## Background
Hire yards, landscapers and small builders need a mini crawler excavator of the 1-tonne class. It has to get into back gardens and yards that larger machines can't enter, dig trenches for drains and cables, and backfill them. One person drives it from a seat. It travels between jobs on a trailer.

## Goals
- Dig at least 1,400 mm deep, and reach at least 2,400 mm from the swing axis at ground level.
- Curl the bucket through at least 150°, with a peak of at least 7 kN at its cutting edge.
- Swing the upper body without end, one turn in 8 s or less.
- Travel at 1.5 km/h or more.
- Carry a dozer blade that moves at least 100 mm above and 100 mm below ground and pushes with 5 kN.
- Lift 125 kg from the arm at full reach over the side, within 75 % of the tipping load (ISO 10567).
- Shade the driver from sun and rain.
- With nobody in the seat, a bumped control must not drive anything.

## Constraints
- Width at most 1,000 mm; height at most 2,400 mm with the boom folded.
- When it swings, the rear of the upper body stays within 1,000 mm of the axis.
- Mass at most 1,100 kg without the driver; mean ground pressure at most 35 kPa with a 90 kg driver.
- Works outdoors in mud, rain and loose stones.
- 12 V electrics, to suit the hirers' chargers.
- Dealers stock hydraulic pumps with the SAE A two-bolt flange, holes 106 mm apart. The machine must take one of these.
- 500 machines a year.
- The maker is a steel fabricator with a machine shop. Its press brake can't close a channel that is deeper than it is wide.

## Design

## What the brief turns into
A 6 cm³ pump at 3,000 rpm gives 18 L/min. At a 16 MPa relief setting that is 4.8 kW of oil power, so a 7 kW engine has a margin. A cylinder can be overloaded by the others while its spool is shut. Port reliefs at 25 MPa limit this, and that pressure sizes the pins.

## The choices that shape the machine

| Choice | Option | Result |
|---|---|---|
| Engine place | Behind the seat | Seat's base ends 632 mm behind the axis; engine with cylinder and starter is 395 deep: 1,027, past the 1,000 limit. Loses |
| | **Under the seat** | Roof corner sweeps furthest, 864 mm |
| Bucket drive | Cylinder straight onto an 82 mm lever | Over 150° the lever falls to 21 mm at the ends: 31.4 kN × 21/357 = 1.8 kN where the curl starts. Loses |
| | **Rockers and link** | About 6.5 kN where the curl starts |
| Track motors | 100 cm³ | 1.9 kN a track, 3.8 kN in all, under the blade's 5 kN. Loses |
| | 315 cm³ | 1.44 km/h. Loses |
| | **250 cm³** | 4.8 kN a track, 1.8 km/h |
| Track beam | One channel, 160 wide, 180 deep | The brake can't close it. Loses |
| | **Two angles welded along the top** | Both fold freely |

The seat on the hood puts the cushion 1,108 mm above ground. The roof, at 2,144, leaves about 1,030 of headroom.

## Reaching the trench bottom
The boom measures 1,451 mm between pins, the arm 785, and the bucket 357 from pin to edge. With the boom cylinder shut, the elbow is 452 below ground; 452 + 785 + 357 = 1,594 mm deep. The arm stops 27° short of straight, which gives 2,750 mm of reach at ground level.

The boom is a closed box of 8 mm sides and 6 mm flanges, because the swing can twist it when the bucket meets a trench wall: 315 cm³ × 10 MPa / 2π × 5.5 = 2.76 kNm. Back and belly are welded to the foot sleeve, so the box stays closed down to the pin.

## Curling force and pins
The bucket cylinder has a 50 mm bore: 16 MPa × 1,963 mm² = 31.4 kN. At the linkage's best angle the edge gets 31.4 × 145/121 × 79.5/357 = 8.4 kN. Fully curled, it is about 2.3 kN.

All pivots of the digging gear and the blade use 25 mm pins. The worst is the one that joins rockers, link and bucket cylinder, with the bucket fully curled and 25 MPa behind the piston: 49 kN on a 40 mm bush between rockers 90 apart. Bending is about 49 kN × 17.5 mm / 1,520 mm³ = 564 MPa, so the pins are quenched and tempered 42CrMo4, which yields at 750 MPa.

## Turning without end
Endless swing rules out swing cylinders. A toothed slewing bearing joins the frames, and a motor on the deck drives its pinion round it: 18,000 / 315 / 5.5 = 10.4 rpm. A swivel on the axis passes six oil lines to the tracks and blade.

Shut ports alone would let the upper body creep round on the trailer. There an M24 pin goes down through a tongue of the deck into a post on the front cross tube, 338 mm from the axis. It takes the swing's full torque: 2.76 kNm / 0.338 m = 8.2 kN. The gap between deck and post is 30 mm, so the pin bends at 8.2 kN × 36 mm / 824 mm³ = 358 MPa, against 750 in the same steel. At work it is screwed right down into its post, and the boom's bracket passes 7 mm above it.

## Tracks that meet stones
Two 180 mm rubber tracks on wheels 900 apart carry 1,040 kg: 10,200 N / (2 × 180 × 900 mm²) = 31 kPa. Each idler sits in a sliding fork behind which a spring is caged at 435 N/mm × 17 mm = 7.4 kN. It yields 16 mm to a stone, at 14.4 kN. A nut on the fork's screw sets the sag and lets the idler back 40 mm to fit a track.

## Pieces and processes at 500 a year

| Pieces | Material | Process and what it asks |
|---|---|---|
| Track beams, slew drum | S235 | Laser, bent or rolled, welded |
| Cross tubes, deck, slew base, blade lugs, lock post | S355 | Sawn or laser-cut; slewing seats faced after welding |
| Boom, arm, bucket, linkage | S355 | Laser, some bent; collars and sleeves bored after welding |
| Blade edge, bucket lip, sprockets | Wear steel 450 HB | Laser; bevels ground on the edges |
| Pins | 42CrMo4 | Turned, induction hardened, ground |
| Swing's lock pin | 42CrMo4 | Turned, thread cut |
| Cylinder barrels; rods | S355; C45 | Honed; ground and chromed, with lead-ins for seals |
| Pistons, glands | Ductile iron | Turned from cast bar |
| Hubs, idlers; counterweight | Ductile iron; cast iron | Sand cast, with draft |
| Rollers | C45 | Turned |
| Side panels, rear and top covers, console, roof | DC01, 2 and 3 mm | Laser, most of them bent |
| Canopy | S235 tube 32 × 3 | CNC bent at 64 and 100 mm radius |

## Bought parts
Engine, SAE A pump and bell housing, seven-spool valve, motors, slewing bearing, swivel, tracks, seat, belt, gas strut, 12 V battery and isolator, bushes, bearings, seals, hoses and fasteners. The valve has a solenoid that sends the pump's oil to the tank unless the seat switch is closed.

## Order of assembly
1. Weld, bore and coat the weldments; press in the bushes. Build the cylinders.
2. Cage the springs; fit forks, rollers, motors, sprockets and tracks.
3. Fit blade, swivel, slewing bearing, upper frame and swing motor.
4. Mount counterweight, power unit, tank, battery and valve.
5. Pin on boom, arm, bucket and linkage; connect the hoses, except the boom cylinder's and the return hose.
6. Fit front covers and return filter, and connect these last hoses. Then fit side panels, exhaust, crossbars, seat, canopy, rear cover and console.

## Check against the brief
The model that follows still lacks the changes asked for below, and all of them must be in it before release.

| Target | Verdict |
|---|---|
| Depth 1,400 | Met, 1,594 mm |
| Reach 2,400 | Met, 2,750 mm |
| Bucket 150°, 7 kN peak | Met, over 165° and 8.4 kN before friction |
| Endless swing, 8 s | Met, 5.8 s before leakage |
| Travel 1.5 km/h | 1.8 km/h without leakage, which may take 17 % of the flow at most; to be tested |
| Blade ±100 mm | Met, 160 up and 123 down |
| Blade push 5 kN | Drive gives 9.5 kN before losses; blade sized for 6 kN. The tracks must grip with 5 / 10.2 = 0.49 of the weight. To be tested |
| Lift 125 kg | Eye sized for 1.5 kN; tipping load estimated at 2.05 kN, of which 75 % is 1.54 kN. To be tested |
| Shade | Met from above, by a roof 686 × 914 mm; the sides are open to slanting sun and rain, and the buyer must say whether they need curtains |
| Empty seat | Missed: powered movement stops, but a raised boom can still sink, or the machine creep down a slope, if a lever is pushed. A lock must hold all joysticks and levers in the middle once the driver gets up, and the track motors need spring-applied brakes, as they leak even with ports shut; room for both is to be worked out |
| Width 1,000 | Met, 898 mm over the motor shafts |
| Height 2,400 | Met, 2,144 mm |
| Tail 1,000 | Met, 864 mm |
| Mass 1,100 kg | Estimated at 950 kg without the missing changes; to be weighed with them |
| Mean ground pressure 35 kPa | 31 kPa at that mass. 35 kPa × 324,000 mm² = 11,340 N, or 1,156 kg with the driver, so the changes may add 116 kg at most; the weighing must show it |
| 12 V; pump flange | Met: 12 V battery and starter; flange holes 2 × 53 = 106 mm apart |
| Mud, rain, stones | Wheel bearings sealed, idlers yield to stones; to be tested |

Weak spots, all open until mended or agreed with the buyer:
- The canopy is a sunshade and gives no roll-over protection. Only covers hold it up, so it must become a tip-over structure carried down to the deck and tested to ISO 12117, which adds mass and ground pressure; a way past the engine is still to be found.
- The bucket holds only about 18 L heaped, by estimate. The brief sets no volume, so the buyer must be asked if this is enough.
- The battery strap, 84 mm wide and 177 deep, is another channel that the brake can't close. It must be bent over a former or made in two.
- There is no oil cooler, and the tank encloses 15 L, less than a minute's flow. The heat balance must be worked out and oil temperature tested; if the tank can't shed the heat, a cooler must go into the return line.
- The recoil spring reaches 8 × 14.4 kN × 80 / (π × 16³) = 716 MPa, so it must be preset.
- Some hoses bend on little more than three diameters and must be tight-bend types.
- A blade corner that hits a kerb may see about 350 MPa, close to the yield of S355. The 6 mm mouldboard and ribs must be made thicker, then tested.
- At work, only shut ports hold the swing, so it may creep on a slope. Its motor needs a spring-applied brake too, for which room must be found.

design.py (build123d, millimetres) builds the pieces and their assembly, and ends with product, the parts list, where each made piece names the folder of its shop programs. Its other words: bodies: what moves as one, the first standing still; joins: how the copies of a body hold; joints: a tree, each at 0 in the pose drawn; stops: copies that meet at the end of a range; loops: pins that close a linkage; couples: gears, screws, belts and cables; springs: their two ends; cables: drawn only; order: each copy with the way it comes from, and how far; show: about six seconds of the product at work; digs: goes into the ground; carries: the load of its use; yearly: how many are made in a year; spec: the ratings, loads, sizes and flows of such a product. Part 1 of 5:

FILE: design.py
"""Mini crawler excavator, 1 tonne class. x is to the driver's left, -y forward, z up; the swing axis is at x = y = 0."""
from collections import namedtuple
from math import acos, asin, atan2, copysign, cos, degrees, pi, radians, sin, sqrt, tan

from build123d import *


# Pins, collars, sleeves and bushes
PIN_D, PIN_PLAY, PIN_THREAD, PIN_HEAD_D, PIN_HEAD_H = 25, 0.06, 20, 36, 6  # pins and their nuts
PIN_TAIL, SOCKET_AF, SOCKET_DEPTH, WASHER_T, SHANK_SHORT = 32, 12, 8, 3, 1  # the shank ends inside its fork, so the nut clamps it
COLLAR_D, SPIGOT_D, COLLAR_H, SLEEVE_D, BUSH_D, BUSH_L = 50, 36, 10, 45, 32, 20
BUSH_GRIP = 0.06  # an ISO 4379 bush is s6 outside, and its seat H7
RAM_FORK, ARM_FORK, BLADE_FORK, FOOT_FORK = 25, 45, 35, 60  # half the gap of each kind of fork
SIDE_PLAY, WELD_GAP, LUG_T, LUG_R = 0.4, 0.3, 10, 30
# Tracks and running gear
TRACK_X, TRACK_W, TRACK_T, TREAD_H, PITCH, TEETH, LINKS = 357, 180, 20, 10, 60, 14, 44
WHEEL_R, WHEEL_Y = 126, PITCH * (LINKS - TEETH) / 4
AXLE_Z = WHEEL_R + TRACK_T + TREAD_H
SPROCKET_T, TOOTH_R, HUB_R, HUB_L, HUB_SPIGOT, HUB_BOLT_R, HUB_BOLTS = 20, 143, 85, 73, 110, 70, 8
HUB_BACK, HUB_BOSS_R, HUB_ROUND, HUB_TAP_L, CAST_R = 52, 40, 8, 18, 4
SHAFT_D, KEY_W, KEY_TOP, MOTOR_PILOT, MOTOR_BOLTS, MOTOR_FLANGE = 32, 10, 19.3, 100, 104, 18  # DIN 6885 key
ROLLER_R, ROLLER_W, ROLLER_YS, IDLER_RIM, IDLER_W = 65, 110, (-202, 120), 28, 88
WHEEL_HUB_R, WHEEL_BORE, ROLLER_GROOVE, AXLE_D, AXLE_TAP_L = 36, 40, 56, 25, 22
ROLLER_Z = TRACK_T + TREAD_H + ROLLER_R
BEARING_ID, BEARING_OD, BEARING_W, BEARING_GRIP = 20, 47, 14, 0.02  # greased 6204-2RS, N7 in the wheel and g6 on the standing axle, drawn as two plain rings
DIRT_SEAL_W, BEARING_DEPTH, DIRT_LIP = 7, 8, 0.3  # a lip seal in front of each bearing
SPACER_D, SPACER_BORE, SPACER_L = 26, 20.1, 26.5  # the seal runs on this, between the inner ring and the wall beside it
FORK_GAP, FORK_H, FORK_Y, FORK_BASE_T, FORK_PLAY, FORK_SINK, RECOIL = 126, 60, -300, 20, 0.8, 27.5, 16  # tensioner
RAIL_W, RAIL_T, BULKHEAD_T, BULKHEAD_Y, TIE_Y = 25, 10, 8, 46, -284
# The upper rails, bare and greased, bear on the fork's legs with the machine's weight, so the screw takes only thrust
RAIL_ZS = (FORK_H + RAIL_T) / 2, -(FORK_H + RAIL_T) / 2 - FORK_PLAY
SPRING_D, SPRING_WIRE, SPRING_COILS, SPRING_L, SPRING_FREE = 96, 16, 3, 116, 133  # preset, and caged at 7.4 kN: over twice a track's grip on the ground
GUIDE_D, GUIDE_THREAD, GUIDE_TAIL, GUIDE_BEVEL, CAGE_NUT = SPRING_D - 2 * SPRING_WIRE - 4, 30, 32, 4, (46, 15)
SCREW_L, SCREW_THREAD_L, SCREW_FLAT, SCREW_HOLE = 360, 195, 8, PIN_THREAD + 1  # the nut lets the idler back 40 for fitting a track
ADJUSTER_D, ADJUSTER_T, TOMMY_D, TOMMY_DEPTH, TOMMY_HOLES, GRUB_L = 76, 20, 8, 12, 16, 12
# Lower frame
BEAM_W, BEAM_T, BEAM_BOTTOM, BEAM_TOP, BEAM_FRONT, BEAM_REAR = 160, 6, 72, 252, -472, 280
CROSS, CROSS_T, CROSS_R, CROSS_YS, CROSS_TOP = 100, 6, 10, (-250, 170), 245
HOSE_HOLE, HOSE_HOLE_X, HOSE_HOLE_UP = 45, 110, 5
RAIL_L, NOTCH_YS, NOTCH_H = TIE_Y - BEAM_FRONT, (-290, -110), 9
BEAM_IN, CROSS_FRONT, MOTOR_PLATE_T = TRACK_X - BEAM_W / 2, CROSS_YS[0] - CROSS / 2, 15
# The swing's lock for the trailer: its post covers the front cross tube's unused hose hole
LOCK_POST, LOCK_TOP, LOCK_D, LOCK_PITCH, LOCK_L, LOCK_HOLE = (60, 40, 200), 355, 24, 3, 70, 27
LOCK = Vector(HOSE_HOLE_X, CROSS_FRONT - LOCK_POST[1] / 2)
DRUM_R, DRUM_T, DRUM_TOP, BASE_T, BAND_H, SEAM = 257, 8, 290, 18, 91, 0.25
# Slewing gear
MODULE, RING_TEETH, PINION_TEETH, BACKLASH, RING_H, RING_STEP, RACE_R = 4, 88, 16, 0.5, 60, 15, 130
RING_BORE, REGISTER_H, BASE_REGISTER, REGISTER_PLAY, TOOLING_HOLES = 160, 5, 2, 0.1, [(0, -60), (0, 60)]
SWIVEL_Z, GREASE_AT, SERVICE_AT = DRUM_TOP + BASE_REGISTER, Vector(30, 105), Vector(0, 155)
SLEW_BOLT, SLEW_BOLT_PITCH, SLEW_BOLT_HOLE = 16, 2, 17.5
OUTER_BOLTS = PolarLocations(152, 8).locations
INNER_BOLTS = PolarLocations(105, 6, 30).locations
SWIVEL_BOLTS = PolarLocations(52, 4, 45).locations
SWIVEL_D, STEM_D, STEM_FLATS, SWING_PILOT, SWING_BOLTS, PINION_ANGLE = 76, 60, 50, 80, 90, 30
PINION = Rot(Z=PINION_ANGLE) * Pos(MODULE * (RING_TEETH + PINION_TEETH) / 2, 0)
# Blade, measured from its pivot along and across its arms
BLADE_PIVOT, BLADE_RAM_BASE, BLADE_TILT = Vector(-368, 192), Vector(-380, 305), -10
BLADE_W, BLADE_T, BLADE_BACK, BLADE_EYE, BLADE_LIP = 894, 6, -370, Vector(-310, 58), 31
BLADE_ARM_X, BLADE_ARM, BLADE_ARM_T, BLADE_ARM_R, BLADE_ARM_TAIL, BLADE_ARM_HOLE = 215, 60, 4, 6, 35, 16
RIB_W, BLADE_WEB_L, EDGE_W, EDGE_BEVEL, EDGE_LAND = 35, 760, 34, 30, 2
BLADE_BOX = BLADE_BACK + RIB_W
# Upper frame and body
DECK_Z, DECK_T, DECK_FRONT, BODY_X, COVER_T = 397, 12, -266, 400, 3
TAIL, TAIL_R, SEAM_Y, FLANGE_X, COVER_FROM = Vector(143, 476), 255, 528, 355, 12
RIB_H, RIB_YS = 42, (385, 640, 690)  # the boom's bracket plates run on under the engine as the deck's ribs
FRONT_Y, FRONT_R, FLOOR_Z, STEP_T, STEP_IN, STEP_REAR = -261, 92, 641, 6, 74, 212
PANEL_X, PANEL_Y, HOOD_Z, BAR, BAR_T, BAR_R, END_T = BODY_X - COVER_T, 215, 978, 40, 6, 8, 6
BAR_Y, REAR_BAR_Y, REAR_BAR = PANEL_Y + COVER_T + BAR / 2, 495, (50, 80)
RIM_Z, RIM_TILT, RIM_W, SKIN_T = 1044, 8, 25, 2
TOP_IN, TOP_SCREW_XS, FRONT_SCREW_XS, LAP_SCREWS = 226, (283, 361), (-378, 0, 378), [(200, 443), (200, 589)]
BAR_SCREWS, REAR_BAR_SCREWS = [(0, -10), (0, 10)], [(u, v) for u in (-11, 11) for v in (-22, 22)]
TABS, TAB, FLOOR_SCREW = [(250, -238), (374, 110)], 40, (328, 194)
SILL_X, SILL_YS, SILL, CLINCH_HOLE = 378, (245, 325, 405, 485), (30, 280, 12), 8.7
LUG, LUG_HOLE, LUG_ANGLE, COVER_FOOT, COVER_BOLTS = (60, 30), 42, 60, (240, 45), [(-100, 760), (100, 760)]  # the rear cover's fixings
FLOOR_POST, FLOOR_POST_AT, HATCH, HOSE_WAY = (25, 10), (90, 198), (125, 20, 325, 190), (50, -140, 162, -32)
WEIGHT_BOTTOM, WEIGHT_TOP, WEIGHT_FRONT = 350, 570, 500
WEIGHT_BOLTS, BALLAST, BALLAST_R = [(-280, 610), (-110, 695), (110, 695), (280, 610)], Vector(120, 620), 180  # the tail, 800 behind the axis
HINGE, HINGE_X, HINGE_L, HINGE_PITCH, HINGE_LEAF, HINGE_STOP = Vector(211, 988), 172, 66, 22, 24, 95
SEAT_W, SEAT_RAIL_X, SEAT_RAIL, SEAT_RAIL_Y, SEAT_BOLT_YS = 400, 125, (40, 25), (275, 600), (320, 570)
SEAT_PLATE_T, SEAT_LEAD = 6, Vector(60, 300)
ANCHOR_X, ANCHOR_YS, BELT_AT, BELT_T, LATCH_AT, LATCH_THROW = 228, (468, 528), Vector(512, 1012), 4, Vector(482, 1004), 11  # belt and latch
STRUT_X, STRUT_FOOT, STRUT_TOP, STRUT_EYE, STRUT_L = 150, Vector(485, 856), Vector(296, 958), 10, 185  # the seat's gas strut
TOP_Z, LID_Z = HOOD_Z + COVER_T, HOOD_Z + SEAT_PLATE_T
# Console: corners of its flat sides, and the 45 degree strips round them
CONSOLE_X, CONSOLE_KNEE, CONSOLE_TAPER, CONSOLE_REAR, STRIP, RELIEF = 225, 735, 30, -29, 25, 3
CONSOLE_A, CONSOLE_B, CONSOLE_C = Vector(-174, 866), Vector(-142, 998), Vector(-10, 970)
CONSOLE_R = SKIN_T + (SKIN_T + STRIP) * sin(pi / 4)
CONSOLE_FACE = CONSOLE_X - 2 * SKIN_T - (STRIP - SKIN_T) * sin(pi / 4)
CONSOLE_SCREW, STICK_X, STICK_Y = (146, -6), 103, -62
CONSOLE_FRONT, CONSOLE_TABS = CONSOLE_A.X - CONSOLE_R, [(x, FLOOR_Z + TAB / 2) for x in (140, -140)]
# Canopy
POST_X, POST_D, POST_T, POST_Y, POST_REAR, ROOF_Z, ROOF_W = 277, 32, 3, -170, 775, 2126, 686
FRONT_FOOT, FRONT_FOOT_T, FRONT_FOOT_BOLTS = Vector(205, POST_Y), 6, [(0, -42), (0, 48)]
REAR_FOOT, REAR_FOOT_T, REAR_FOOT_BOLTS = Vector(POST_X, 568), 8, [(u, v) for u in (-24, 24) for v in (-24, 24)]
STUB_L, STAY_Z, BROW, BROW_R, NAPE_R = 26, 1512, (-78, ROOF_Z), 64, 100
# Power unit, tank, valve and battery
ENGINE, CRANK_H, ENGINE_BASE_T, ENGINE_BOLTS = Vector(-10, 520), 133, 45, [(x, y) for y in (-116, 116) for x in (-195, -95)]
ENGINE_BASE_XS, SUMP_PLUG = (-215, -60), Vector(-145, 0)
CRANK_Z = DECK_Z + ENGINE_BASE_T + CRANK_H
BELL_L, BELL_BOLTS, PUMP_BOLTS = 100, PolarLocations(63.5, 4, 45).locations, [(-53, 0), (53, 0)]  # SAE A two-bolt flange
TANK, TANK_W, TANK_D, TANK_H, TANK_BASE_T = Vector(262, 344), 190, 160, 528, 8
TANK_BOLTS, FILLER, SUCTION, RETURN = [(-112, -55), (-112, 55), (0, 97), (85, 97)], Vector(295, 307), (45, 40), (50, 170)
DRAIN, DRAIN_THREAD, SPANNER_WAY = Vector(-45, -10), 16, 50  # a plug in the tank's floor, over a hole in the deck
HOLDER_Y, HOLDER_T, VALVE_Z, VALVE, VALVE_BOLTS = -137, 12, 770, (300, 84, 160), [(x, z) for x in (-125, 125) for z in (25, 115)]
LEVER_XS, LEVER_AT, LEVER_SWING, LEVER_HUB, LEVER_D = (-112, -28, 28), (32, 800), 12, 12, 10  # the blade's lever stands apart from the two for the tracks
BATTERY, BATTERY_AT, STRAP_BOLTS, POLE, POLE_H, KEY_AT = (181, 77, 167), Vector(-225, 90), [(0, -60), (0, 60)], (70, -20), 3, Vector(-326, 284)
ISOLATOR_AT, ISOLATOR_NECK, ISOLATOR_L, ISOLATOR_SCREWS = Vector(258, 550), 24, 40, [(0, -30), (0, 30)]
SILENCER_PORT, SILENCER_BOLTS, EXHAUST_HOLE, TAIL_STAY_SCREWS = Vector(-30, -140, 220), [(0, -28), (0, 28)], 50, (-15, 15)
COWL_X, COWL_YS, COWL_TOP, FAN_INLET, THROTTLE_AT, THROTTLE_SCREWS = 308, (300, 662), 780, 190, Vector(-315, 370), [(0, -48), (0, 48)]
Pipe = namedtuple("Pipe", "d wall rise run")
TAIL_PIPE = Pipe(28, 2, 88, 410)
PIPE_X, PIPE_Z = ENGINE.X + SILENCER_PORT.X + 2 + TAIL_PIPE.rise, CRANK_Z + SILENCER_PORT.Z
# Boom, from its foot pin
FOOT, BOOM_RAM_BASE = Vector(-306, 675), Vector(-410, 532)
BOOM_EYE, BOOM_HORN, BOOM_TIP = Vector(-165, 719), Vector(-192, 1024), Vector(-854, 1173)
BOOM_X, SIDE_T, FLANGE_T, INSET, KNEE, KNEE_R = 45, 8, 6, 3, Vector(-170, 737), 200
# Arm, from the boom's tip
ARM_X, ARM_EYE, ARM_HORN, ARM_ROCKER, ARM_TIP = 40, Vector(-115, 154), Vector(-153, -133), Vector(-19, -701), Vector(-16, -785)
ARM_HEEL_R, ARM_TIP_R, STAYS, STAY_D, STAY_L = 42, 32, [(-133, 88), (-149, 6), (-153, -74)], 14, 2 * ARM_X + 2
ARM_SOCKET, SOCKET_D, SOCKET_BORE, LIFT_EYE_AT = Vector(-12, -627), 28, 16, 105
# Linkage and bucket, from the arm's tip
ROCKER_L, LINK_L, LINK_X, BUCKET_EYE = 145, 135, 30, Vector(70, -42)
BUCKET_W, SHELL_T, BUCKET_TUBE, BUCKET_TUBE_D, BOWL, BOWL_R = 380, 5, Vector(70, 19), 50, Vector(181, 72), 103
LIP_ANGLE, LIP_FROM, LIP_TO, LIP_T, LIP_BEVEL = 108, 95, 185, 12, 35
BUCKET_IN, CUTTER_HOLES = BUCKET_W / 2 - LUG_T - FLANGE_T, [(207, 223), (210, 178), (168, 169)]
# Cylinders, along the axis from the base pin
ROD_D, ROD_PLAY, PISTON_PLAY, WALL, EYE_D, EYE_FLAT, EYE_BUSH_L = 30, 0.12, 0.1, 5, 60, 26, 40
BASE_END, BASE_PORT, PISTON_L, GLAND_L, GLAND_HEAD, GLAND_THREAD_L, PIPE_SET = 36, 53, 38, 60, 10, 14, 3
ROD_TIP, ROD_NECK, PISTON_TAP, PISTON_FLOOR = 12, 4, 8, 4  # the piston's hole is blind, so no oil passes along its thread
RodEnd = namedtuple("RodEnd", "d pitch neck")
ROD_ENDS = {50: RodEnd(20, 2.5, 16), 63: RodEnd(22, 1.5, 19.7)}  # the piston's thread and its DIN 76 relief, for each bore
SPANNER_HOLE, PISTON_HOLES_R, PIPE_STAY_T, PIPE_OVERHANG = 5, 17, 4, 85
WELD_LAND, WELD_BEVEL = 1, 2.5  # barrel and base meet in a V that is welded through, onto the base's spigot

ELBOW = FOOT + BOOM_TIP
WRIST = ELBOW + ARM_TIP
BLADE_RAM_TIP = BLADE_PIVOT + BLADE_EYE.rotate(Axis.Z, BLADE_TILT)
X, Y, Z = Vector(1, 0, 0), Vector(0, 1, 0), Vector(0, 0, 1)
UP = (Align.CENTER, Align.CENTER, Align.MIN)
DOWN = (Align.CENTER, Align.CENTER, Align.MAX)


# ---------------------------------------------------------------- drawing aids
def polar(length, angle):
    return Vector(length * cos(radians(angle)), length * sin(radians(angle)))


def heading(a, b):
    return degrees(atan2(b.Y - a.Y, b.X - a.X))


def tangent(first, second):
    """The common tangent of two circles (centre, radius); a negative radius is a hollow."""
    (a, ra), (b, rb) = (Vector(first[0]), first[1]), (Vector(second[0]), second[1])
    right = heading(a, b) - degrees(asin((rb - ra) / (b - a).length)) - 90
    return a + polar(ra, right), b + polar(rb, right)


def belt(*circles, close=True):
    """Straights and arcs anticlockwise round circles (centre, radius); radius 0 is a corner."""
    runs = [tangent(a, b) for a, b in zip(circles, circles[1:] + circles[:close])]
    with BuildLine() as line:
        for (a, b), (c, _) in zip(runs, runs[1:] + (runs[:1] if close else [(runs[-1][1], None)])):
            Line(a, b)
            if (c - b).length > 1e-6:
                TangentArc(b, c, tangent=b - a)
    return Wire(line.edges())


def corners(*points, close=True):
    """Straights through points (x, y), rounded where a point is (x, y, radius)."""
    radii = [p[2] if len(p) > 2 else 0 for p in points]
    with BuildLine() as line:
        FilletPolyline([p[:2] for p in points], radius=radii if close else radii[1:-1], close=close)
    return Wire(line.edges())


def mirrored(half):
    """The points of a symmetric outline from those of its right half."""
    return [*half, *[(-x, *rest) for x, *rest in reversed(half)]]


def outline(wire, mode=Mode.ADD):
    add(Face(wire), mode=mode)


def strip(path, t):
    """The section of a bent sheet: t thick, to the left of its path."""
    outline(path.offset_2d(t, side=Side.LEFT))


def holes(d, places):
    with Locations(*places):
        Circle(d / 2, mode=Mode.SUBTRACT)


def window(x0, y0, x1, y1, r=3):
    with Locations(((x0 + x1) / 2, (y0 + y1) / 2)):
        RectangleRounded(x1 - x0, y1 - y0, r, mode=Mode.SUBTRACT)


def bores(d, depth, places):
    """Holes along z of each place, depth to either side."""
    with Locations(*places):
        Cylinder(d / 2, 2 * depth, mode=Mode.SUBTRACT)


def blind_taps(d, core, depth, places):
    """Tapped holes down z of each place, drilled 5 deeper."""
    with Locations(*places):
        Cylinder(d / 2, depth, align=DOWN, mode=Mode.SUBTRACT)
        Cylinder(core / 2, depth + 5, align=DOWN, mode=Mode.SUBTRACT)
        with Locations((0, 0, -depth - 5)):
            Cone(0, core / 2, 0.3 * core, align=DOWN, mode=Mode.SUBTRACT)


def block(x0, y0, z0, x1, y1, z1, mode=Mode.ADD):
    with Locations((x0, y0, z0)):
        Box(x1 - x0, y1 - y0, z1 - z0, align=Align.MIN, mode=mode)


def drum(d, z0, z1, mode=Mode.ADD):
    with Locations((0, 0, z0)):
        Cylinder(d / 2, z1 - z0, align=UP, mode=mode)


def turned(profile):
    """Revolves a profile of points (radius, z) about z."""
    revolve(Plane.XZ * Face(corners(*profile)), Axis.Z)


def flange(a, b, angle, t, at_a, at_b):
    """Bends a flange up from the edge a to b, on a radius of t; at_a and at_b are its corners (overhang, height)."""
    a, b = Vector(a), Vector(b)
    width, axis = (b - a).length, Axis(a + Z * 2 * t, a - b)
    leaf = [(0, 0), (width, 0), *[(width + u, v) for u, v in at_a], *[(-u, v) for u, v in reversed(at_b)]]
    add(Solid.revolve(Face(Wire.make_polygon([a, b, b + Z * t, a + Z * t])), angle, axis))
    add(Solid.extrude(Plane(b, a - b, Z) * Face(Wire.make_polygon(leaf)), Z * t).rotate(axis, angle))


def box_tube(w, h, t, r):
    RectangleRounded(w, h, r)
    RectangleRounded(w - 2 * t, h - 2 * t, r - t, mode=Mode.SUBTRACT)


def tube_along(path, d, t):
    ring = Face(Wire.make_circle(d / 2), [Wire.make_circle(d / 2 - t)])
    sweep(Plane(path @ 0, z_dir=path % 0) * ring, path)


def gear(teeth):
    """Involute spur teeth, 20 degrees, with a tooth on x."""
    r, pressure = MODULE * teeth / 2, radians(20)
    base, root, tip = r * cos(pressure), r - 1.25 * MODULE, r + MODULE
    half = lambda q: degrees((pi * MODULE - BACKLASH) / 4 / r + tan(pressure) - pressure - tan(a := acos(min(base / q, 1))) + a)
    with BuildLine() as tooth:
        for way in (-1, 1):
            ThreePointArc([polar(q, way * half(q)) for q in (root, r, tip)])
        Line(polar(tip, -half(tip)), polar(tip, half(tip)))
        Line(polar(root, half(root)), polar(root, 360 / teeth - half(root)))
    outline(Wire([edge.rotate(Axis.Z, 360 * k / teeth) for k in range(teeth) for edge in tooth.edges()]))


def side(x, at=(0, 0), turn=0):
    """Places a piece that is drawn in side view: its x and y along y and z, its z across the machine."""
    return Plane.YZ.offset(x).location * Pos(*at) * Rot(Z=turn)


def pair(x, t, at=(0, 0), turn=0):
    """Two plates t thick whose inner faces are at x and -x."""
    return [side(x, at, turn), side(-x - t, at, turn)]


def both(x, *points, centre=0):
    """Places at centre + x and centre - x for each point (y, z), with z outward."""
    return [place for at in points for place in (side(centre + x, at), side(centre - x, at) * Rot(X=180))]


def along(a, b):
    """A place at a (y, z), with z toward b and x across the machine."""
    return Plane((0, a.X, a.Y), X, (0, b.X - a.X, b.Y - a.Y)).location


def front(y, points):
    """Places (x, z) on the plane y, with z forward."""
    return [Plane((x, y, z), X, -Y).location for x, z in points]


def twins(*points):
    """Each point and its mirror image in x."""
    return [(way * p[0], p[1]) for p in map(tuple, points) for way in (1, -1)]


def around(centre, offsets):
    return [(centre.X + u, centre.Y + v) for u, v in offsets]

# ---------------------------------------------------------------- pins, collars and sleeves
def pin_profile(grip, tail=PIN_TAIL):
    r, head, thread, end = (PIN_D - PIN_PLAY) / 2, PIN_HEAD_D / 2, PIN_THREAD / 2, -grip - tail
    neck, shank = -grip - WASHER_T, SHANK_SHORT - grip
    return [(0, end), (thread - 2, end), (thread, end + 2), (thread, neck), (thread - 2, neck), (thread - 2, shank),
            (r - 1, shank), (r, shank + 2), (r, -3), (r - 0.5, -3), (r - 0.5, 0), (head, 0), (head, PIN_HEAD_H - 1),
            (head - 1, PIN_HEAD_H), (0, PIN_HEAD_H)]


def make_pin(grip, tail=PIN_TAIL):
    return make_keyed_pin(pin_profile(grip, tail))


def make_keyed_pin(profile):  # its head takes a hexagon key
    with BuildPart() as part:
        turned(profile)
        with BuildSketch(Plane.XY.offset(PIN_HEAD_H)):
            RegularPolygon(SOCKET_AF / 2, 6, major_radius=False)
        extrude(amount=-SOCKET_DEPTH, mode=Mode.SUBTRACT)
        blind_taps(SOCKET_AF, SOCKET_AF, SOCKET_DEPTH - 2, [Pos(Z=PIN_HEAD_H)])
    return part.part


RAM_GRIP, PIVOT_GRIP = 2 * (BOOM_X + COLLAR_H), 2 * (ARM_FORK + LUG_T + COLLAR_H)
FOOT_GRIP, BLADE_GRIP, BLADE_TAIL = 2 * (FOOT_FORK + LUG_T + COLLAR_H), 2 * (BLADE_FORK + LUG_T) + COLLAR_H, 16


def collar_profile(spigot, height=COLLAR_H, bore=PIN_D):
    b, r, head = bore / 2, SPIGOT_D / 2, COLLAR_D / 2
    return [(b + 0.5, -spigot), (r - 1, -spigot), (r, 1 - spigot), (r, 0), (head, 0), (head, height - 1), (head - 1, height),
            (b + 0.5, height), (b, height - 0.5), (b, 0.5 - spigot)]

def sleeve_profile(length, d=SLEEVE_D, bore=BUSH_D):
    end, r, b = length / 2, d / 2, bore / 2
    return [(b + 0.5, -end), (r - 1, -end), (r, 1 - end), (r, end - 1), (r - 1, end), (b + 0.5, end), (b, end - 0.5), (b, 0.5 - end)]


def make_turned(profile):
    with BuildPart() as part:
        turned(profile)
    return part.part


COLLAR, SHORT_COLLAR = collar_profile(BOOM_X - RAM_FORK), collar_profile(LUG_T)
ARM_COLLAR = collar_profile(ARM_X - RAM_FORK, RAM_GRIP / 2 - ARM_X)
# A blade pin's shank bears in this collar's plain end; the thread behind it only keeps the pin in
TAPPED_COLLAR = [*SHORT_COLLAR[:4], *collar_profile(LUG_T, BLADE_TAIL, PIN_THREAD)[4:9], (PIN_THREAD / 2, 0), (PIN_D / 2, 0), SHORT_COLLAR[-1]]
LONG_COLLAR = sleeve_profile(FOOT_GRIP / 2 - RAM_FORK, COLLAR_D, PIN_D)
SLEEVE, BOOM_SLEEVE, BLADE_SLEEVE = (sleeve_profile(2 * (fork - SIDE_PLAY)) for fork in (ARM_FORK, FOOT_FORK, BLADE_FORK))
LINK_SLEEVE, SOCKET = sleeve_profile(BUSH_L), sleeve_profile(2 * ARM_FORK, SOCKET_D, SOCKET_BORE)
COLLAR_HOLE, SLEEVE_HOLE = SPIGOT_D + WELD_GAP, SLEEVE_D + WELD_GAP


# ---------------------------------------------------------------- lower frame
def make_beam_half(left):  # a track beam is two angles welded along the top, as the brake can't close so deep a channel
    x, nose = BEAM_W / 2, 78
    with BuildPart() as part:
        with BuildSketch(Plane.XZ.offset(-BEAM_REAR)):
            strip(corners((x, BEAM_BOTTOM), (x, BEAM_TOP, BEAM_T + 8), (0, BEAM_TOP), close=False), BEAM_T)
        extrude(amount=BEAM_REAR - BEAM_FRONT)
        with Locations(side(x - BEAM_T, (BEAM_FRONT, BEAM_BOTTOM + nose))):
            Cylinder(nose, BEAM_T, align=UP)
        with BuildSketch(Plane.YZ):
            outline(corners((-97, 138, 3), (-50, 138), (-44, 147), (10, 147, 3), (10, 196, 3), (-97, 196, 3)))  # for the tensioner's tommy bar
            with Locations(*[(y, BEAM_BOTTOM) for y in NOTCH_YS]):
                SlotCenterToCenter(2 * NOTCH_H, LUG_T + WELD_GAP, rotation=90)
        extrude(amount=x, mode=Mode.SUBTRACT)
        bores(13, x, [side(0, (y, ROLLER_Z)) for y in ROLLER_YS])
        with BuildSketch(Plane.XY.offset(BEAM_TOP)), Locations((0, BEAM_FRONT)):
            RectangleRounded(IDLER_RIM + 12, 320, 8)  # the idler's slot
        extrude(amount=-BEAM_T, mode=Mode.SUBTRACT)
        if not left:
            mirror(about=Plane.YZ, mode=Mode.REPLACE)
    return part.part


def make_cross_tube():
    with BuildPart() as part:
        with BuildSketch(Plane.YZ):
            box_tube(CROSS, CROSS, CROSS_T, CROSS_R)
        extrude(amount=BEAM_IN, both=True)
        bores(HOSE_HOLE, CROSS, front(0, twins((HOSE_HOLE_X, HOSE_HOLE_UP))))
    return part.part


def make_gusset():  # lies in the front notches of a beam, and ties both its walls to the cross tube
    top, inner, outer = CROSS_TOP - CROSS - BEAM_BOTTOM, BEAM_T + WELD_GAP, BEAM_W - BEAM_T - WELD_GAP
    with BuildPart() as part:
        with BuildSketch():
            outline(corners((-100, top), (-100, top - 10), (-20, 0), (BEAM_W, 0), (BEAM_W, NOTCH_H), (outer, NOTCH_H), (outer, 28),
                            (inner, 28), (inner, NOTCH_H), (0, NOTCH_H), (0, top)))
        extrude(amount=LUG_T / 2, both=True)
    return part.part


def make_motor_plate():  # welded to the beam, and behind and under the rear cross tube
    back, under = CROSS_YS[1] + CROSS / 2 - WHEEL_Y, CROSS_TOP - CROSS - AXLE_Z
    with BuildPart() as part:
        with BuildSketch():
            heel = [(back, under + CROSS - CROSS_R), (back, under), (back - 85, under), (back - 85, under - 28), (back, -72)]
            outline(belt(((0, 0), 95), *[(p, 0) for p in heel]))
            holes(MOTOR_PILOT + 0.5, [(0, 0)])
            holes(12, GridLocations(MOTOR_BOLTS, MOTOR_BOLTS, 2, 2).locations)
        extrude(amount=MOTOR_PLATE_T)
    return part.part


def make_hoop(t, height):
    with BuildPart() as part:
        with BuildSketch(Plane.XZ):
            outline(corners((DRUM_R - t, 0), (DRUM_R, 0), (DRUM_R, height), (DRUM_R - t, height)))
        revolve(revolution_arc=360 - SEAM)
    return part.part


def make_slew_base():  # faced after welding, round a register that centres the slewing ring on the swivel
    with BuildPart() as part:
        drum(2 * (DRUM_R - DRUM_T), -BASE_T, 0)
        drum(2 * RACE_R - REGISTER_PLAY, 0, BASE_REGISTER)
        bores(SWIVEL_D + 1, BASE_T, [Pos()])
        bores(SLEW_BOLT, BASE_T, OUTER_BOLTS)
        bores(8, BASE_T, SWIVEL_BOLTS)
    return part.part


def make_blade_lug():
    back = CROSS_FRONT - BLADE_PIVOT.X
    with BuildPart() as part:
        with BuildSketch():
            outline(belt(((0, 0), LUG_R), ((back, -36), 0), ((back, 48), 0), ((back - 12, 48), 0)))
            holes(COLLAR_HOLE, [(0, 0)])
        extrude(amount=LUG_T)
    return part.part


LOCK_PIN = [(0, -LOCK_L), (LOCK_D / 2 - 2, -LOCK_L), (LOCK_D / 2, 2 - LOCK_L), (LOCK_D / 2, -4), (LOCK_D / 2 - 2, -4), (LOCK_D / 2 - 2, 0),
            (PIN_HEAD_D / 2, 0), (PIN_HEAD_D / 2, PIN_HEAD_H - 1), (PIN_HEAD_D / 2 - 1, PIN_HEAD_H), (0, PIN_HEAD_H)]


def make_lock_post():  # holds the lock pin at work, and on the trailer takes it through the deck's tongue
    with BuildPart() as part:
        Box(*LOCK_POST, align=DOWN)
        blind_taps(LOCK_D, LOCK_D - LOCK_PITCH, LOCK_L + 2, [Pos()])
    return part.part


def make_frame_ram_lug():  # welded round the cross tube's corner and up the drum, where the slew base backs it
    face, top = CROSS_FRONT - BLADE_RAM_BASE.X, CROSS_TOP - BLADE_RAM_BASE.Y
    back, seam = -DRUM_R - 3 - BLADE_RAM_BASE.X, -sqrt(DRUM_R**2 - (BOOM_X - LUG_T)**2) - BLADE_RAM_BASE.X
    with BuildPart() as part:
        with BuildSketch():
            heel = [(face - 15, top - 31), (face, top - 31), (face, top), (seam, top), (seam, top + 40), (back, top + 46), (back, 8)]
            outline(belt(((0, 0), LUG_R), *[(p, 0) for p in heel]))
            holes(COLLAR_HOLE, [(0, 0)])
        extrude(amount=LUG_T)
    return part.part


# ---------------------------------------------------------------- running gear
def make_track():  # the tread all the way round, and the two guide ribs inside
    outer, links = WHEEL_R + TRACK_T, []
    for way in (0, 180):
        for k in range(LINKS // 2):
            straight = min(k, (LINKS - TEETH) // 2)
            links.append(Rot(X=way) * Pos(Y=WHEEL_Y - straight * PITCH) * Rot(X=(k - straight) * 360 / TEETH))
    with BuildPart() as lug:
        with BuildSketch(Plane.XY.offset(outer - 16)):
            outline(corners((19, 32), (19, 10), (87, -34), (87, -16)))
            mirror(about=Plane.YZ)
        extrude(amount=30)
    with BuildPart() as part:
        with BuildSketch(Plane.YZ):
            SlotCenterToCenter(2 * WHEEL_Y, 2 * outer)
            SlotCenterToCenter(2 * WHEEL_Y, 2 * WHEEL_R, mode=Mode.SUBTRACT)
        extrude(amount=TRACK_W / 2, both=True)
        with BuildSketch(Plane.YZ.offset(IDLER_RIM / 2 + 2), Plane.YZ.offset(-IDLER_RIM / 2 - 12)):
            SlotCenterToCenter(2 * WHEEL_Y, 2 * WHEEL_R)
            SlotCenterToCenter(2 * WHEEL_Y, 2 * (WHEEL_R - TREAD_H), mode=Mode.SUBTRACT)
        extrude(amount=10)
        add([link * lug.part for link in links])
        with BuildSketch(Plane.YZ):
            SlotCenterToCenter(2 * WHEEL_Y, 2 * AXLE_Z)
        extrude(amount=TRACK_W, both=True, mode=Mode.INTERSECT)
        with Locations(*[link * Pos(Z=outer) for link in links]):
            Box(SPROCKET_T + 6, 34, 3 * TRACK_T, mode=Mode.SUBTRACT)
    return part.part


def make_sprocket():
    with BuildPart() as part:
        with BuildSketch():
            Circle(WHEEL_R)
            with PolarLocations(0, TEETH, 90):
                outline(corners((WHEEL_R - 6, -14), (TOOTH_R, -6, 5), (TOOTH_R, 6, 5), (WHEEL_R - 6, 14)))
            holes(HUB_SPIGOT + 0.4, [(0, 0)])
            holes(13, PolarLocations(HUB_BOLT_R, HUB_BOLTS).locations)
        extrude(amount=SPROCKET_T)
    return part.part


HUB = [(SHAFT_D / 2, 0), (HUB_SPIGOT / 2 - 1, 0), (HUB_SPIGOT / 2, 1), (HUB_SPIGOT / 2, SPROCKET_T), (HUB_R, SPROCKET_T),
       (HUB_R, HUB_BACK, HUB_ROUND), (HUB_BOSS_R + 1, HUB_BACK, CAST_R), (HUB_BOSS_R, HUB_L), (SHAFT_D / 2, HUB_L)]


def make_hub():
    with BuildPart() as part:
        turned(HUB)
        block(0, -KEY_W / 2, 0, KEY_TOP, KEY_W / 2, HUB_L, Mode.SUBTRACT)
        blind_taps(12, 10.2, HUB_TAP_L, [p * Pos(Z=SPROCKET_T) * Rot(X=180) for p in PolarLocations(HUB_BOLT_R, HUB_BOLTS).locations])
    return part.part


def wheel_profile(width, outside):
    """A wheel on two 6204 bearings; outside is the half of its outline at +z, from the middle outward."""
    seat, shoulder = (BEARING_OD - BEARING_GRIP) / 2, width / 2 - BEARING_DEPTH - BEARING_W
    half = [*outside, (seat + 0.5, width / 2), (seat, width / 2 - 0.5), (seat, shoulder), (WHEEL_BORE / 2, shoulder)]
    return half + [(r, -z, *fillet) for r, z, *fillet in reversed(half)]


ROLLER = wheel_profile(ROLLER_W, [(WHEEL_HUB_R, ROLLER_GROOVE / 2), (ROLLER_R, ROLLER_GROOVE / 2), (ROLLER_R, ROLLER_W / 2 - 2),
                                  (ROLLER_R - 2, ROLLER_W / 2)])
IDLER = wheel_profile(IDLER_W, [(WHEEL_R, IDLER_RIM / 2 - 2), (WHEEL_R - 2, IDLER_RIM / 2), (WHEEL_HUB_R + 1, IDLER_RIM / 2, CAST_R),
                                (WHEEL_HUB_R, IDLER_W / 2)])


def axle_profile(length, width):
    r, shoulder = (BEARING_ID - BEARING_GRIP / 2) / 2, width / 2 - BEARING_DEPTH - BEARING_W
    half = [(AXLE_D / 2, shoulder), (r, shoulder), (r, length / 2 - 1), (r - 0.6, length / 2), (0, length / 2)]
    return half + [(r, -z) for r, z in reversed(half)]


def make_axle(length, width):
    with BuildPart() as part:
        turned(axle_profile(length, width))
        blind_taps(12, 10.2, AXLE_TAP_L, [Pos(Z=length / 2), Pos(Z=-length / 2) * Rot(X=180)])
    return part.part


def make_fork_leg():
    back = FORK_Y + WHEEL_Y
    with BuildPart() as part:
        with BuildSketch():
            outline(corners((-30, -FORK_H / 2, 8), (back, -FORK_H / 2), (back, FORK_H / 2), (-30, FORK_H / 2, 8)))
        extrude(amount=LUG_T)
        with Locations((0, 0, LUG_T)):
            CounterSinkHole(13 / 2, FORK_SINK / 2, counter_sink_angle=90)
    return part.part


def make_fork_base():
    with BuildPart() as part:
        with BuildSketch():
            Rectangle(FORK_GAP, FORK_H - 10)
            holes(PIN_THREAD + WELD_GAP, [(0, 0)])
        extrude(amount=FORK_BASE_T)
    return part.part


SPACER = sleeve_profile(SPACER_L, SPACER_D, SPACER_BORE)
TENSION_SCREW = [(0, 0), (PIN_THREAD / 2 - 1, 0), (PIN_THREAD / 2, 1), (PIN_THREAD / 2, SCREW_L - 2), (PIN_THREAD / 2 - 2, SCREW_L), (0, SCREW_L)]
GUIDE_L, GUIDE_END = SPRING_L - RECOIL, SPRING_L + GUIDE_TAIL
SPRING_GUIDE = [(SCREW_HOLE / 2, 0), (GUIDE_D / 2 - GUIDE_BEVEL, 0), (GUIDE_D / 2, GUIDE_BEVEL),
                (GUIDE_D / 2, GUIDE_L - 1), (GUIDE_D / 2 - 1, GUIDE_L), (GUIDE_THREAD / 2, GUIDE_L), (GUIDE_THREAD / 2, GUIDE_END - 1.5),
                (GUIDE_THREAD / 2 - 1.5, GUIDE_END), (SCREW_HOLE / 2, GUIDE_END)]
TOMMY_PLACES = [p * Pos(Z=ADJUSTER_T / 2) * Rot(Y=90) for p in PolarLocations(ADJUSTER_D / 2, TOMMY_HOLES).locations]


def make_adjusting_nut():  # turned by a tommy bar through the beam's window, and locked by a set screw at the bottom of one hole
    with BuildPart() as part:
        add(make_ring(ADJUSTER_D, PIN_THREAD, ADJUSTER_T))
        blind_taps(TOMMY_D, TOMMY_D, TOMMY_DEPTH - 5, TOMMY_PLACES)
        bores(6, ADJUSTER_D / 2, TOMMY_PLACES[:1])
    return part.part


def make_tension_screw():  # its flat faces the beam's window, and takes the adjusting nut's set screw
    with BuildPart() as part:
        turned(TENSION_SCREW)
        block(SCREW_FLAT, -PIN_THREAD, SCREW_L - SCREW_THREAD_L, PIN_THREAD, PIN_THREAD, SCREW_L, Mode.SUBTRACT)
    return part.part


def make_spring_seat():  # slides between the beam's walls and on the screw's flat, so the guide can't turn with the nuts
    with BuildPart() as part:
        with BuildSketch():
            RectangleRounded(BEAM_W - 2 * BEAM_T - 2 * FORK_PLAY, SPRING_D, 3)
            with BuildSketch(mode=Mode.SUBTRACT):
                Circle(SCREW_HOLE / 2)
                split(bisect_by=Plane.YZ.offset(SCREW_FLAT + 0.3), keep=Keep.BOTTOM)
        extrude(amount=BULKHEAD_T)
    return part.part


def make_rail():
    with BuildPart() as part:
        Box(RAIL_W, RAIL_L, RAIL_T)
    return part.part


def make_bulkhead(tie=False):
    """Closes a beam behind the spring; a tie joins its walls above the fork."""
    x, top, rails = BEAM_W / 2 - BEAM_T, BEAM_TOP - BEAM_T - AXLE_Z, FORK_H / 2 + RAIL_T
    with BuildPart() as part:
        with BuildSketch():
            outline(corners(*mirrored([(x, rails + 2 if tie else -rails), (x, top - 10), (x - 10, top)])))
            if not tie:
                holes(GUIDE_THREAD + 1, [(0, 0)])
        extrude(amount=BULKHEAD_T)
    return part.part


def make_ring(outside, bore, height):
    with BuildPart() as part:
        with BuildSketch():
            Circle(outside / 2)
            holes(bore, [(0, 0)])
        extrude(amount=height)
    return part.part


# ---------------------------------------------------------------- blade
BLADE_KNEE = Vector(BLADE_BACK, -68)
BLADE_EDGE = BLADE_KNEE + polar(10, -90 - BLADE_LIP) + polar(BLADE_T, 180 - BLADE_LIP)


def make_mouldboard():
    toe = BLADE_KNEE + polar(36, -90 - BLADE_LIP)
    with BuildPart() as part:
        with BuildSketch():
            strip(corners((toe.X, toe.Y), (BLADE_BACK, BLADE_KNEE.Y, 14), (BLADE_BACK, 46, 14), (BLADE_BACK - 17, 78), close=False), BLADE_T)
        extrude(amount=BLADE_W / 2, both=True)
    return part.part


def make_edge(length, width, t, bevel):
    """A cutting edge along x, bevelled down to its land at y = width."""
    with BuildPart() as part:
        with BuildSketch(Plane.YZ):
            outline(corners((0, 0), (width, 0), (width, EDGE_LAND), (width - (t - EDGE_LAND) / tan(radians(bevel)), t), (0, t)))
        extrude(amount=length / 2, both=True)
    return part.part


def make_blade_rib():
    with BuildPart() as part:
        with BuildSketch():
            outline(corners(*mirrored([(BLADE_W / 2, 0), (BLADE_W / 2, RIB_W, 16)])))
            holes(14, twins(*[(BLADE_W / 2 - 20 - 50 * k, RIB_W / 2) for k in range(3)]))
        extrude(amount=BLADE_T)
    return part.part


def make_blade_web():  # closes the mouldboard and its ribs to a box
    with BuildPart() as part:
        Box(BLADE_T, BLADE_ARM, BLADE_WEB_L)
    return part.part


def make_blade_arm():
    with BuildPart() as part:
        with BuildSketch(Plane.YZ.offset(BLADE_BOX)):
            box_tube(BLADE_ARM, BLADE_ARM, BLADE_ARM_T, BLADE_ARM_R)
        extrude(amount=BLADE_ARM_TAIL - BLADE_BOX)
        bores(SLEEVE_HOLE, BLADE_ARM, [Pos()])
        bores(BLADE_ARM_HOLE, 2 * BLADE_ARM_T, front(BLADE_ARM / 2, [(0, 0)]))
    return part.part


def make_blade_ram_lug():
    rib = BLADE_ARM / 2 + BLADE_T
    with BuildPart() as part:
        with BuildSketch():
            hook = [(BLADE_BACK + 10, rib + 6), (BLADE_BACK + 10, rib), (BLADE_BOX, rib), (BLADE_BOX, -rib), (BLADE_BOX + 15, -rib)]
            outline(belt((BLADE_EYE, LUG_R), *[(p, 0) for p in hook]))
            holes(COLLAR_HOLE, [BLADE_EYE])
        extrude(amount=LUG_T)
    return part.part


# ---------------------------------------------------------------- upper frame
def tail_arcs(r):
    return [(TAIL, r), ((-TAIL.X, TAIL.Y), r)]

def make_deck():
    x, r = TAIL.X + TAIL_R, FRONT_R + 4
    with BuildPart() as part:
        with BuildSketch():
            outline(belt(*tail_arcs(TAIL_R), ((r - x, DECK_FRONT + r), r), ((x - r, DECK_FRONT + r), r)))
            with Locations((LOCK.X, LOCK.Y + 27)):  # a tongue for the swing's lock pin
                RectangleRounded(LOCK_POST[0], 104, 10)
            holes(LOCK_HOLE, [LOCK])
            with BuildSketch(mode=Mode.SUBTRACT):  # drives the swivel's stem by its flats
                Circle(STEM_D / 2 + 1)
                Rectangle(STEM_FLATS + 1, 2 * STEM_D, mode=Mode.INTERSECT)
            holes(SWING_PILOT + 0.4, [PINION])
            holes(12, [PINION * Rot(Z=45) * p for p in GridLocations(SWING_BOLTS, SWING_BOLTS, 2, 2).locations])
            holes(SLEW_BOLT_HOLE, INNER_BOLTS)
            holes(13.5, WEIGHT_BOLTS)
            holes(9, twins(*TABS))
            holes(8, around(TANK, TANK_BOLTS) + around(BATTERY_AT, STRAP_BOLTS))
            holes(11, twins(*[(SILL_X, y) for y in SILL_YS]))
            holes(SPANNER_WAY, [TANK + DRAIN, ENGINE + SUMP_PLUG])
            holes(HOSE_HOLE, [SERVICE_AT])  # the ring's teeth are greased, and its bolts tightened, as they pass under this
            holes(6, [GREASE_AT])
        extrude(amount=-DECK_T)
    return part.part


SEAT_RING_T = DECK_Z - DECK_T - DRUM_TOP - RING_H - RING_STEP


def make_seat_ring():  # its face and register are milled after welding, from the swing motor's hole
    with BuildPart() as part:
        drum(2 * RACE_R + 4, 0, SEAT_RING_T)
        drum(RING_BORE - REGISTER_PLAY, -REGISTER_H, 0)
        bores(SWIVEL_D + 8, SEAT_RING_T, [Pos()])
        bores(9, SEAT_RING_T, TOOLING_HOLES)
        bores(SLEW_BOLT_HOLE, SEAT_RING_T, INNER_BOLTS)
        bores(6, SEAT_RING_T, [GREASE_AT])
    return part.part

BRACKET_TOP, BRACKET_CHIN, HOLDER_TOP = FLOOR_Z - STEP_T - 2, Vector(-358, 368), VALVE_Z + 140
WEB_Y, COLLAR_STAY_X = BRACKET_CHIN.X + 8, 32


def make_bracket_plate():
    rib = [(RIB_YS[2], DECK_Z), (RIB_YS[2], DECK_Z + 12), (RIB_YS[1], DECK_Z + RIB_H), (RIB_YS[0], DECK_Z + RIB_H)]
    heel = [BRACKET_CHIN, (DECK_FRONT, BRACKET_CHIN.Y), (DECK_FRONT, DECK_Z), *rib, (-110, BRACKET_TOP)]
    horn = [(HOLDER_Y, BRACKET_TOP), (HOLDER_Y, HOLDER_TOP), (HOLDER_Y - 18, HOLDER_TOP), (-183, BRACKET_TOP)]  # braces the valve's holder
    with BuildPart() as part:
        with BuildSketch():
            outline(belt((BOOM_RAM_BASE, 38), *[(p, 0) for p in heel + horn], ((-185, BRACKET_TOP + 90), -90), (FOOT, 34), ((-470, 660), -100)))
            holes(COLLAR_HOLE, [FOOT])
            holes(COLLAR_D + WELD_GAP, [BOOM_RAM_BASE])
        extrude(amount=LUG_T)
    return part.part


def make_bracket_web():
    with BuildPart() as part:
        with BuildSketch():
            strip(corners((-200, 600), (WEB_Y, 600, 24), (WEB_Y, BRACKET_CHIN.Y + 6), close=False), SIDE_T)
        extrude(amount=FOOT_FORK, both=True)
    return part.part


def make_collar_stay():  # ties a long collar's inner end to the web, beside the boom cylinder's eye
    web = WEB_Y - BOOM_RAM_BASE.X
    with BuildPart() as part:
        with BuildSketch():
            outline(corners((12, -20), (web, -42), (web, 42), (12, 20)))
            holes(COLLAR_D + WELD_GAP, [(0, 0)])
        extrude(amount=LUG_T)
    return part.part


def make_valve_holder():
    x = VALVE[0] / 2
    with BuildPart() as part:
        with BuildSketch():
            outline(corners(*mirrored([(FOOT_FORK, -220), (FOOT_FORK, -100, 20), (x, 0, 20), (x, HOLDER_TOP - VALVE_Z, 10)])))
            holes(9, VALVE_BOLTS)
            window(-40, -180, 40, -80, 15)  # for the boom's hoses
        extrude(amount=HOLDER_T)
    return part.part


ENGINE_BASE_TAPS = [Pos(x, 0, ENGINE_BASE_T) for x, _ in ENGINE_BOLTS[:2]]


def make_engine_base():
    with BuildPart() as part:
        block(ENGINE_BASE_XS[0], -ENGINE_BASE_T / 2, 0, ENGINE_BASE_XS[1], ENGINE_BASE_T / 2, ENGINE_BASE_T)
        blind_taps(10, 8.5, 20, ENGINE_BASE_TAPS)
    return part.part


def make_counterweight(drilled=True):
    seat, r = DECK_Z - DECK_T, TAIL_R + 6
    section = corners((0, WEIGHT_BOTTOM), (r + 7, WEIGHT_BOTTOM), (r + 15, seat), (r + 11.5, WEIGHT_TOP), (r + 3.5, WEIGHT_TOP), (r, seat, 4), (0, seat))
    with BuildPart() as part:
        with BuildSketch(Plane.XY.offset(seat)) as tail, Locations((0, BALLAST.Y)):
            SlotCenterToCenter(2 * BALLAST.X, 2 * BALLAST_R)
        extrude(amount=WEIGHT_TOP - seat, taper=1.5)
        extrude(tail.sketch, amount=WEIGHT_BOTTOM - seat, taper=16)
        with BuildSketch(Plane.XY.offset(seat)), Locations((0, TAIL.Y)):
            SlotCenterToCenter(2 * TAIL.X, 2 * (r + 6))
        extrude(amount=WEIGHT_TOP, both=True, mode=Mode.SUBTRACT)
        revolve(Pos(TAIL) * (Plane.XZ * Face(section)), Axis(TAIL, Z), 90)
        extrude(Pos(0, TAIL.Y) * (Plane.YZ * Face(section)), TAIL.X, X)
        mirror(about=Plane.YZ)
        with BuildSketch(Plane.YZ):  # the ends are drafted both ways from the parting
            outline(corners((400, 300), (WEIGHT_FRONT + 2, 300), (WEIGHT_FRONT, seat), (WEIGHT_FRONT + 5, 600), (400, 600)))
        extrude(amount=500, both=True, mode=Mode.SUBTRACT)
        with BuildSketch(Plane.XY.offset(WEIGHT_BOTTOM)):
            outline(corners(*mirrored([(396, 480), (378, 570, 20)])))
        extrude(amount=seat - WEIGHT_BOTTOM, taper=2, mode=Mode.SUBTRACT)
        if drilled:
            bores(12, seat - WEIGHT_BOTTOM, [(*p, seat) for p in WEIGHT_BOLTS])
            blind_taps(8, 6.8, 16, [(*p, WEIGHT_TOP) for p in COVER_BOLTS])
    return part.part


# ---------------------------------------------------------------- covers
SKIRT_H, SKIRT_SLOT_X = FLOOR_Z - STEP_T - DECK_Z, 138
FRONT_BAR, LOW_BAR, BACK_BAR = Vector(BAR_Y, HOOD_Z - BAR / 2), Vector(BAR_Y, FLOOR_Z + BAR / 2), Vector(REAR_BAR_Y, HOOD_Z - REAR_BAR[1] / 2)
PANEL_SCREWS = around(FRONT_BAR, BAR_SCREWS) + around(LOW_BAR, [p[::-1] for p in BAR_SCREWS]) + around(BACK_BAR, REAR_BAR_SCREWS) + LAP_SCREWS
HINGE_SCREW_XS = [way * HINGE_X + k * HINGE_PITCH for way in (1, -1) for k in (-1, 0, 1)]
FRONT_SCREWS = [(x, bar.Y) for bar in (FRONT_BAR, LOW_BAR) for x in FRONT_SCREW_XS]
LEAF_SCREWS, HINGE_SCREWS = ([(x, at) for x in HINGE_SCREW_XS] for at in (HINGE.Y - HINGE_LEAF, HINGE.X + HINGE_LEAF))


def make_skirt():
    """The wall of a front cover; turned over, it serves the other side."""
    middle = DECK_Z + SKIRT_H / 2
    with BuildPart() as part:
        with BuildSketch():
            strip(corners((STEP_IN, FRONT_Y), (PANEL_X, FRONT_Y, FRONT_R), (PANEL_X, STEP_REAR), close=False), COVER_T)
        extrude(amount=SKIRT_H / 2, both=True)
        with BuildSketch(Plane.XZ.offset(-FRONT_Y)), Locations((SKIRT_SLOT_X, 0)):
            SlotOverall(96, 30)
        extrude(amount=-COVER_T, mode=Mode.SUBTRACT)
        bores(CLINCH_HOLE, COVER_T, [side(PANEL_X, (y, z - middle)) for y, z in LAP_SCREWS])
    return part.part


def make_step():
    x, y = PANEL_X - COVER_T / 2, FRONT_Y + COVER_T / 2
    with BuildPart() as part:
        with BuildSketch():
            outline(corners((STEP_IN, y), (x, y, FRONT_R - COVER_T / 2), (x, STEP_REAR), (STEP_IN, STEP_REAR)))
            holes(9, around(FRONT_FOOT, FRONT_FOOT_BOLTS))
            holes(6, [FLOOR_SCREW, CONSOLE_SCREW])
            window(*HATCH, 15)  # under the floor plate, to the battery and the oil filter
            window(*HOSE_WAY, 15)  # under the console, so the valve's hoses drop straight
        extrude(amount=STEP_T / 2, both=True)
    return part.part


def make_floor_post():
    with BuildPart() as part:
        Box(*FLOOR_POST, SKIRT_H, align=UP)
    return part.part


def make_tab():
    with BuildPart() as part:
        with BuildSketch():
            RectangleRounded(TAB, TAB, 2)
            holes(8, [(0, 0)])
        extrude(amount=SIDE_T)
    return part.part


def make_lug():  # holds the rear cover under a top cover, or the gas strut
    with BuildPart() as part:
        with BuildSketch():
            outline(corners((0, -LUG[1] / 2), (LUG[0], -LUG[1] / 2, 8), (LUG[0], LUG[1] / 2, 8), (0, LUG[1] / 2)))
            holes(8, [(LUG_HOLE, 0)])
        extrude(amount=SIDE_T)
    return part.part


SILL_Y = (SILL_YS[0] + SILL_YS[-1]) / 2
SILL_TAPS = [(0, y - SILL_Y) for y in SILL_YS]


def make_sill_bar():  # clamps a side panel's lip to the deck
    with BuildPart() as part:
        Box(*SILL, align=UP)
        bores(10, SILL[2], SILL_TAPS)
    return part.part


def make_side_panel(left):
    low, rear, leg = DECK_Z + 2 * COVER_T, SEAM_Y - 2 * COVER_T, BODY_X - FLANGE_X - 2 * COVER_T
    vents = [(26 * i + 13 * (j % 2), 11 * j) for j in range(-6, 7) for i in range(-2, 3 - j % 2)]
    with BuildPart() as part:
        with BuildSketch():
            outline(corners((181, low), (rear, low), (rear, HOOD_Z), (SEAM_Y, HOOD_Z), (SEAM_Y, RIM_Z), (210, TOP_Z + 4, 3), (181, 800, 800)))
            holes(7, PANEL_SCREWS)
            if left:
                window(272, 754, 321, 902)  # in front of the oil tank
                with Locations(*around(Vector(448, 594), [p for p in vents if Vector(p).length < 70])):
                    SlotOverall(20, 6, mode=Mode.SUBTRACT)
            else:
                with Locations((408, 603)), GridLocations(102, 18, 2, 18):
                    SlotOverall(90, 10, mode=Mode.SUBTRACT)  # the engine's cooling air comes in here
                holes(ISOLATOR_NECK + 1, [ISOLATOR_AT])
                holes(7, around(ISOLATOR_AT, ISOLATOR_SCREWS))
        extrude(amount=COVER_T)
        flange((STEP_REAR + 8, low), (rear - 6, low), 90, COVER_T, [(0, leg - 8)], [(0, leg - 8)])
        flange((rear, low + 6), (rear, HOOD_Z - 4), 90, COVER_T, [(0, leg)], [(0, leg)])
        bores(11, COVER_T, [Plane((y, DECK_Z, BODY_X - SILL_X), z_dir=Y).location for y in SILL_YS])
        if left:
            mirror(about=Plane.XY, mode=Mode.REPLACE)
    return part.part
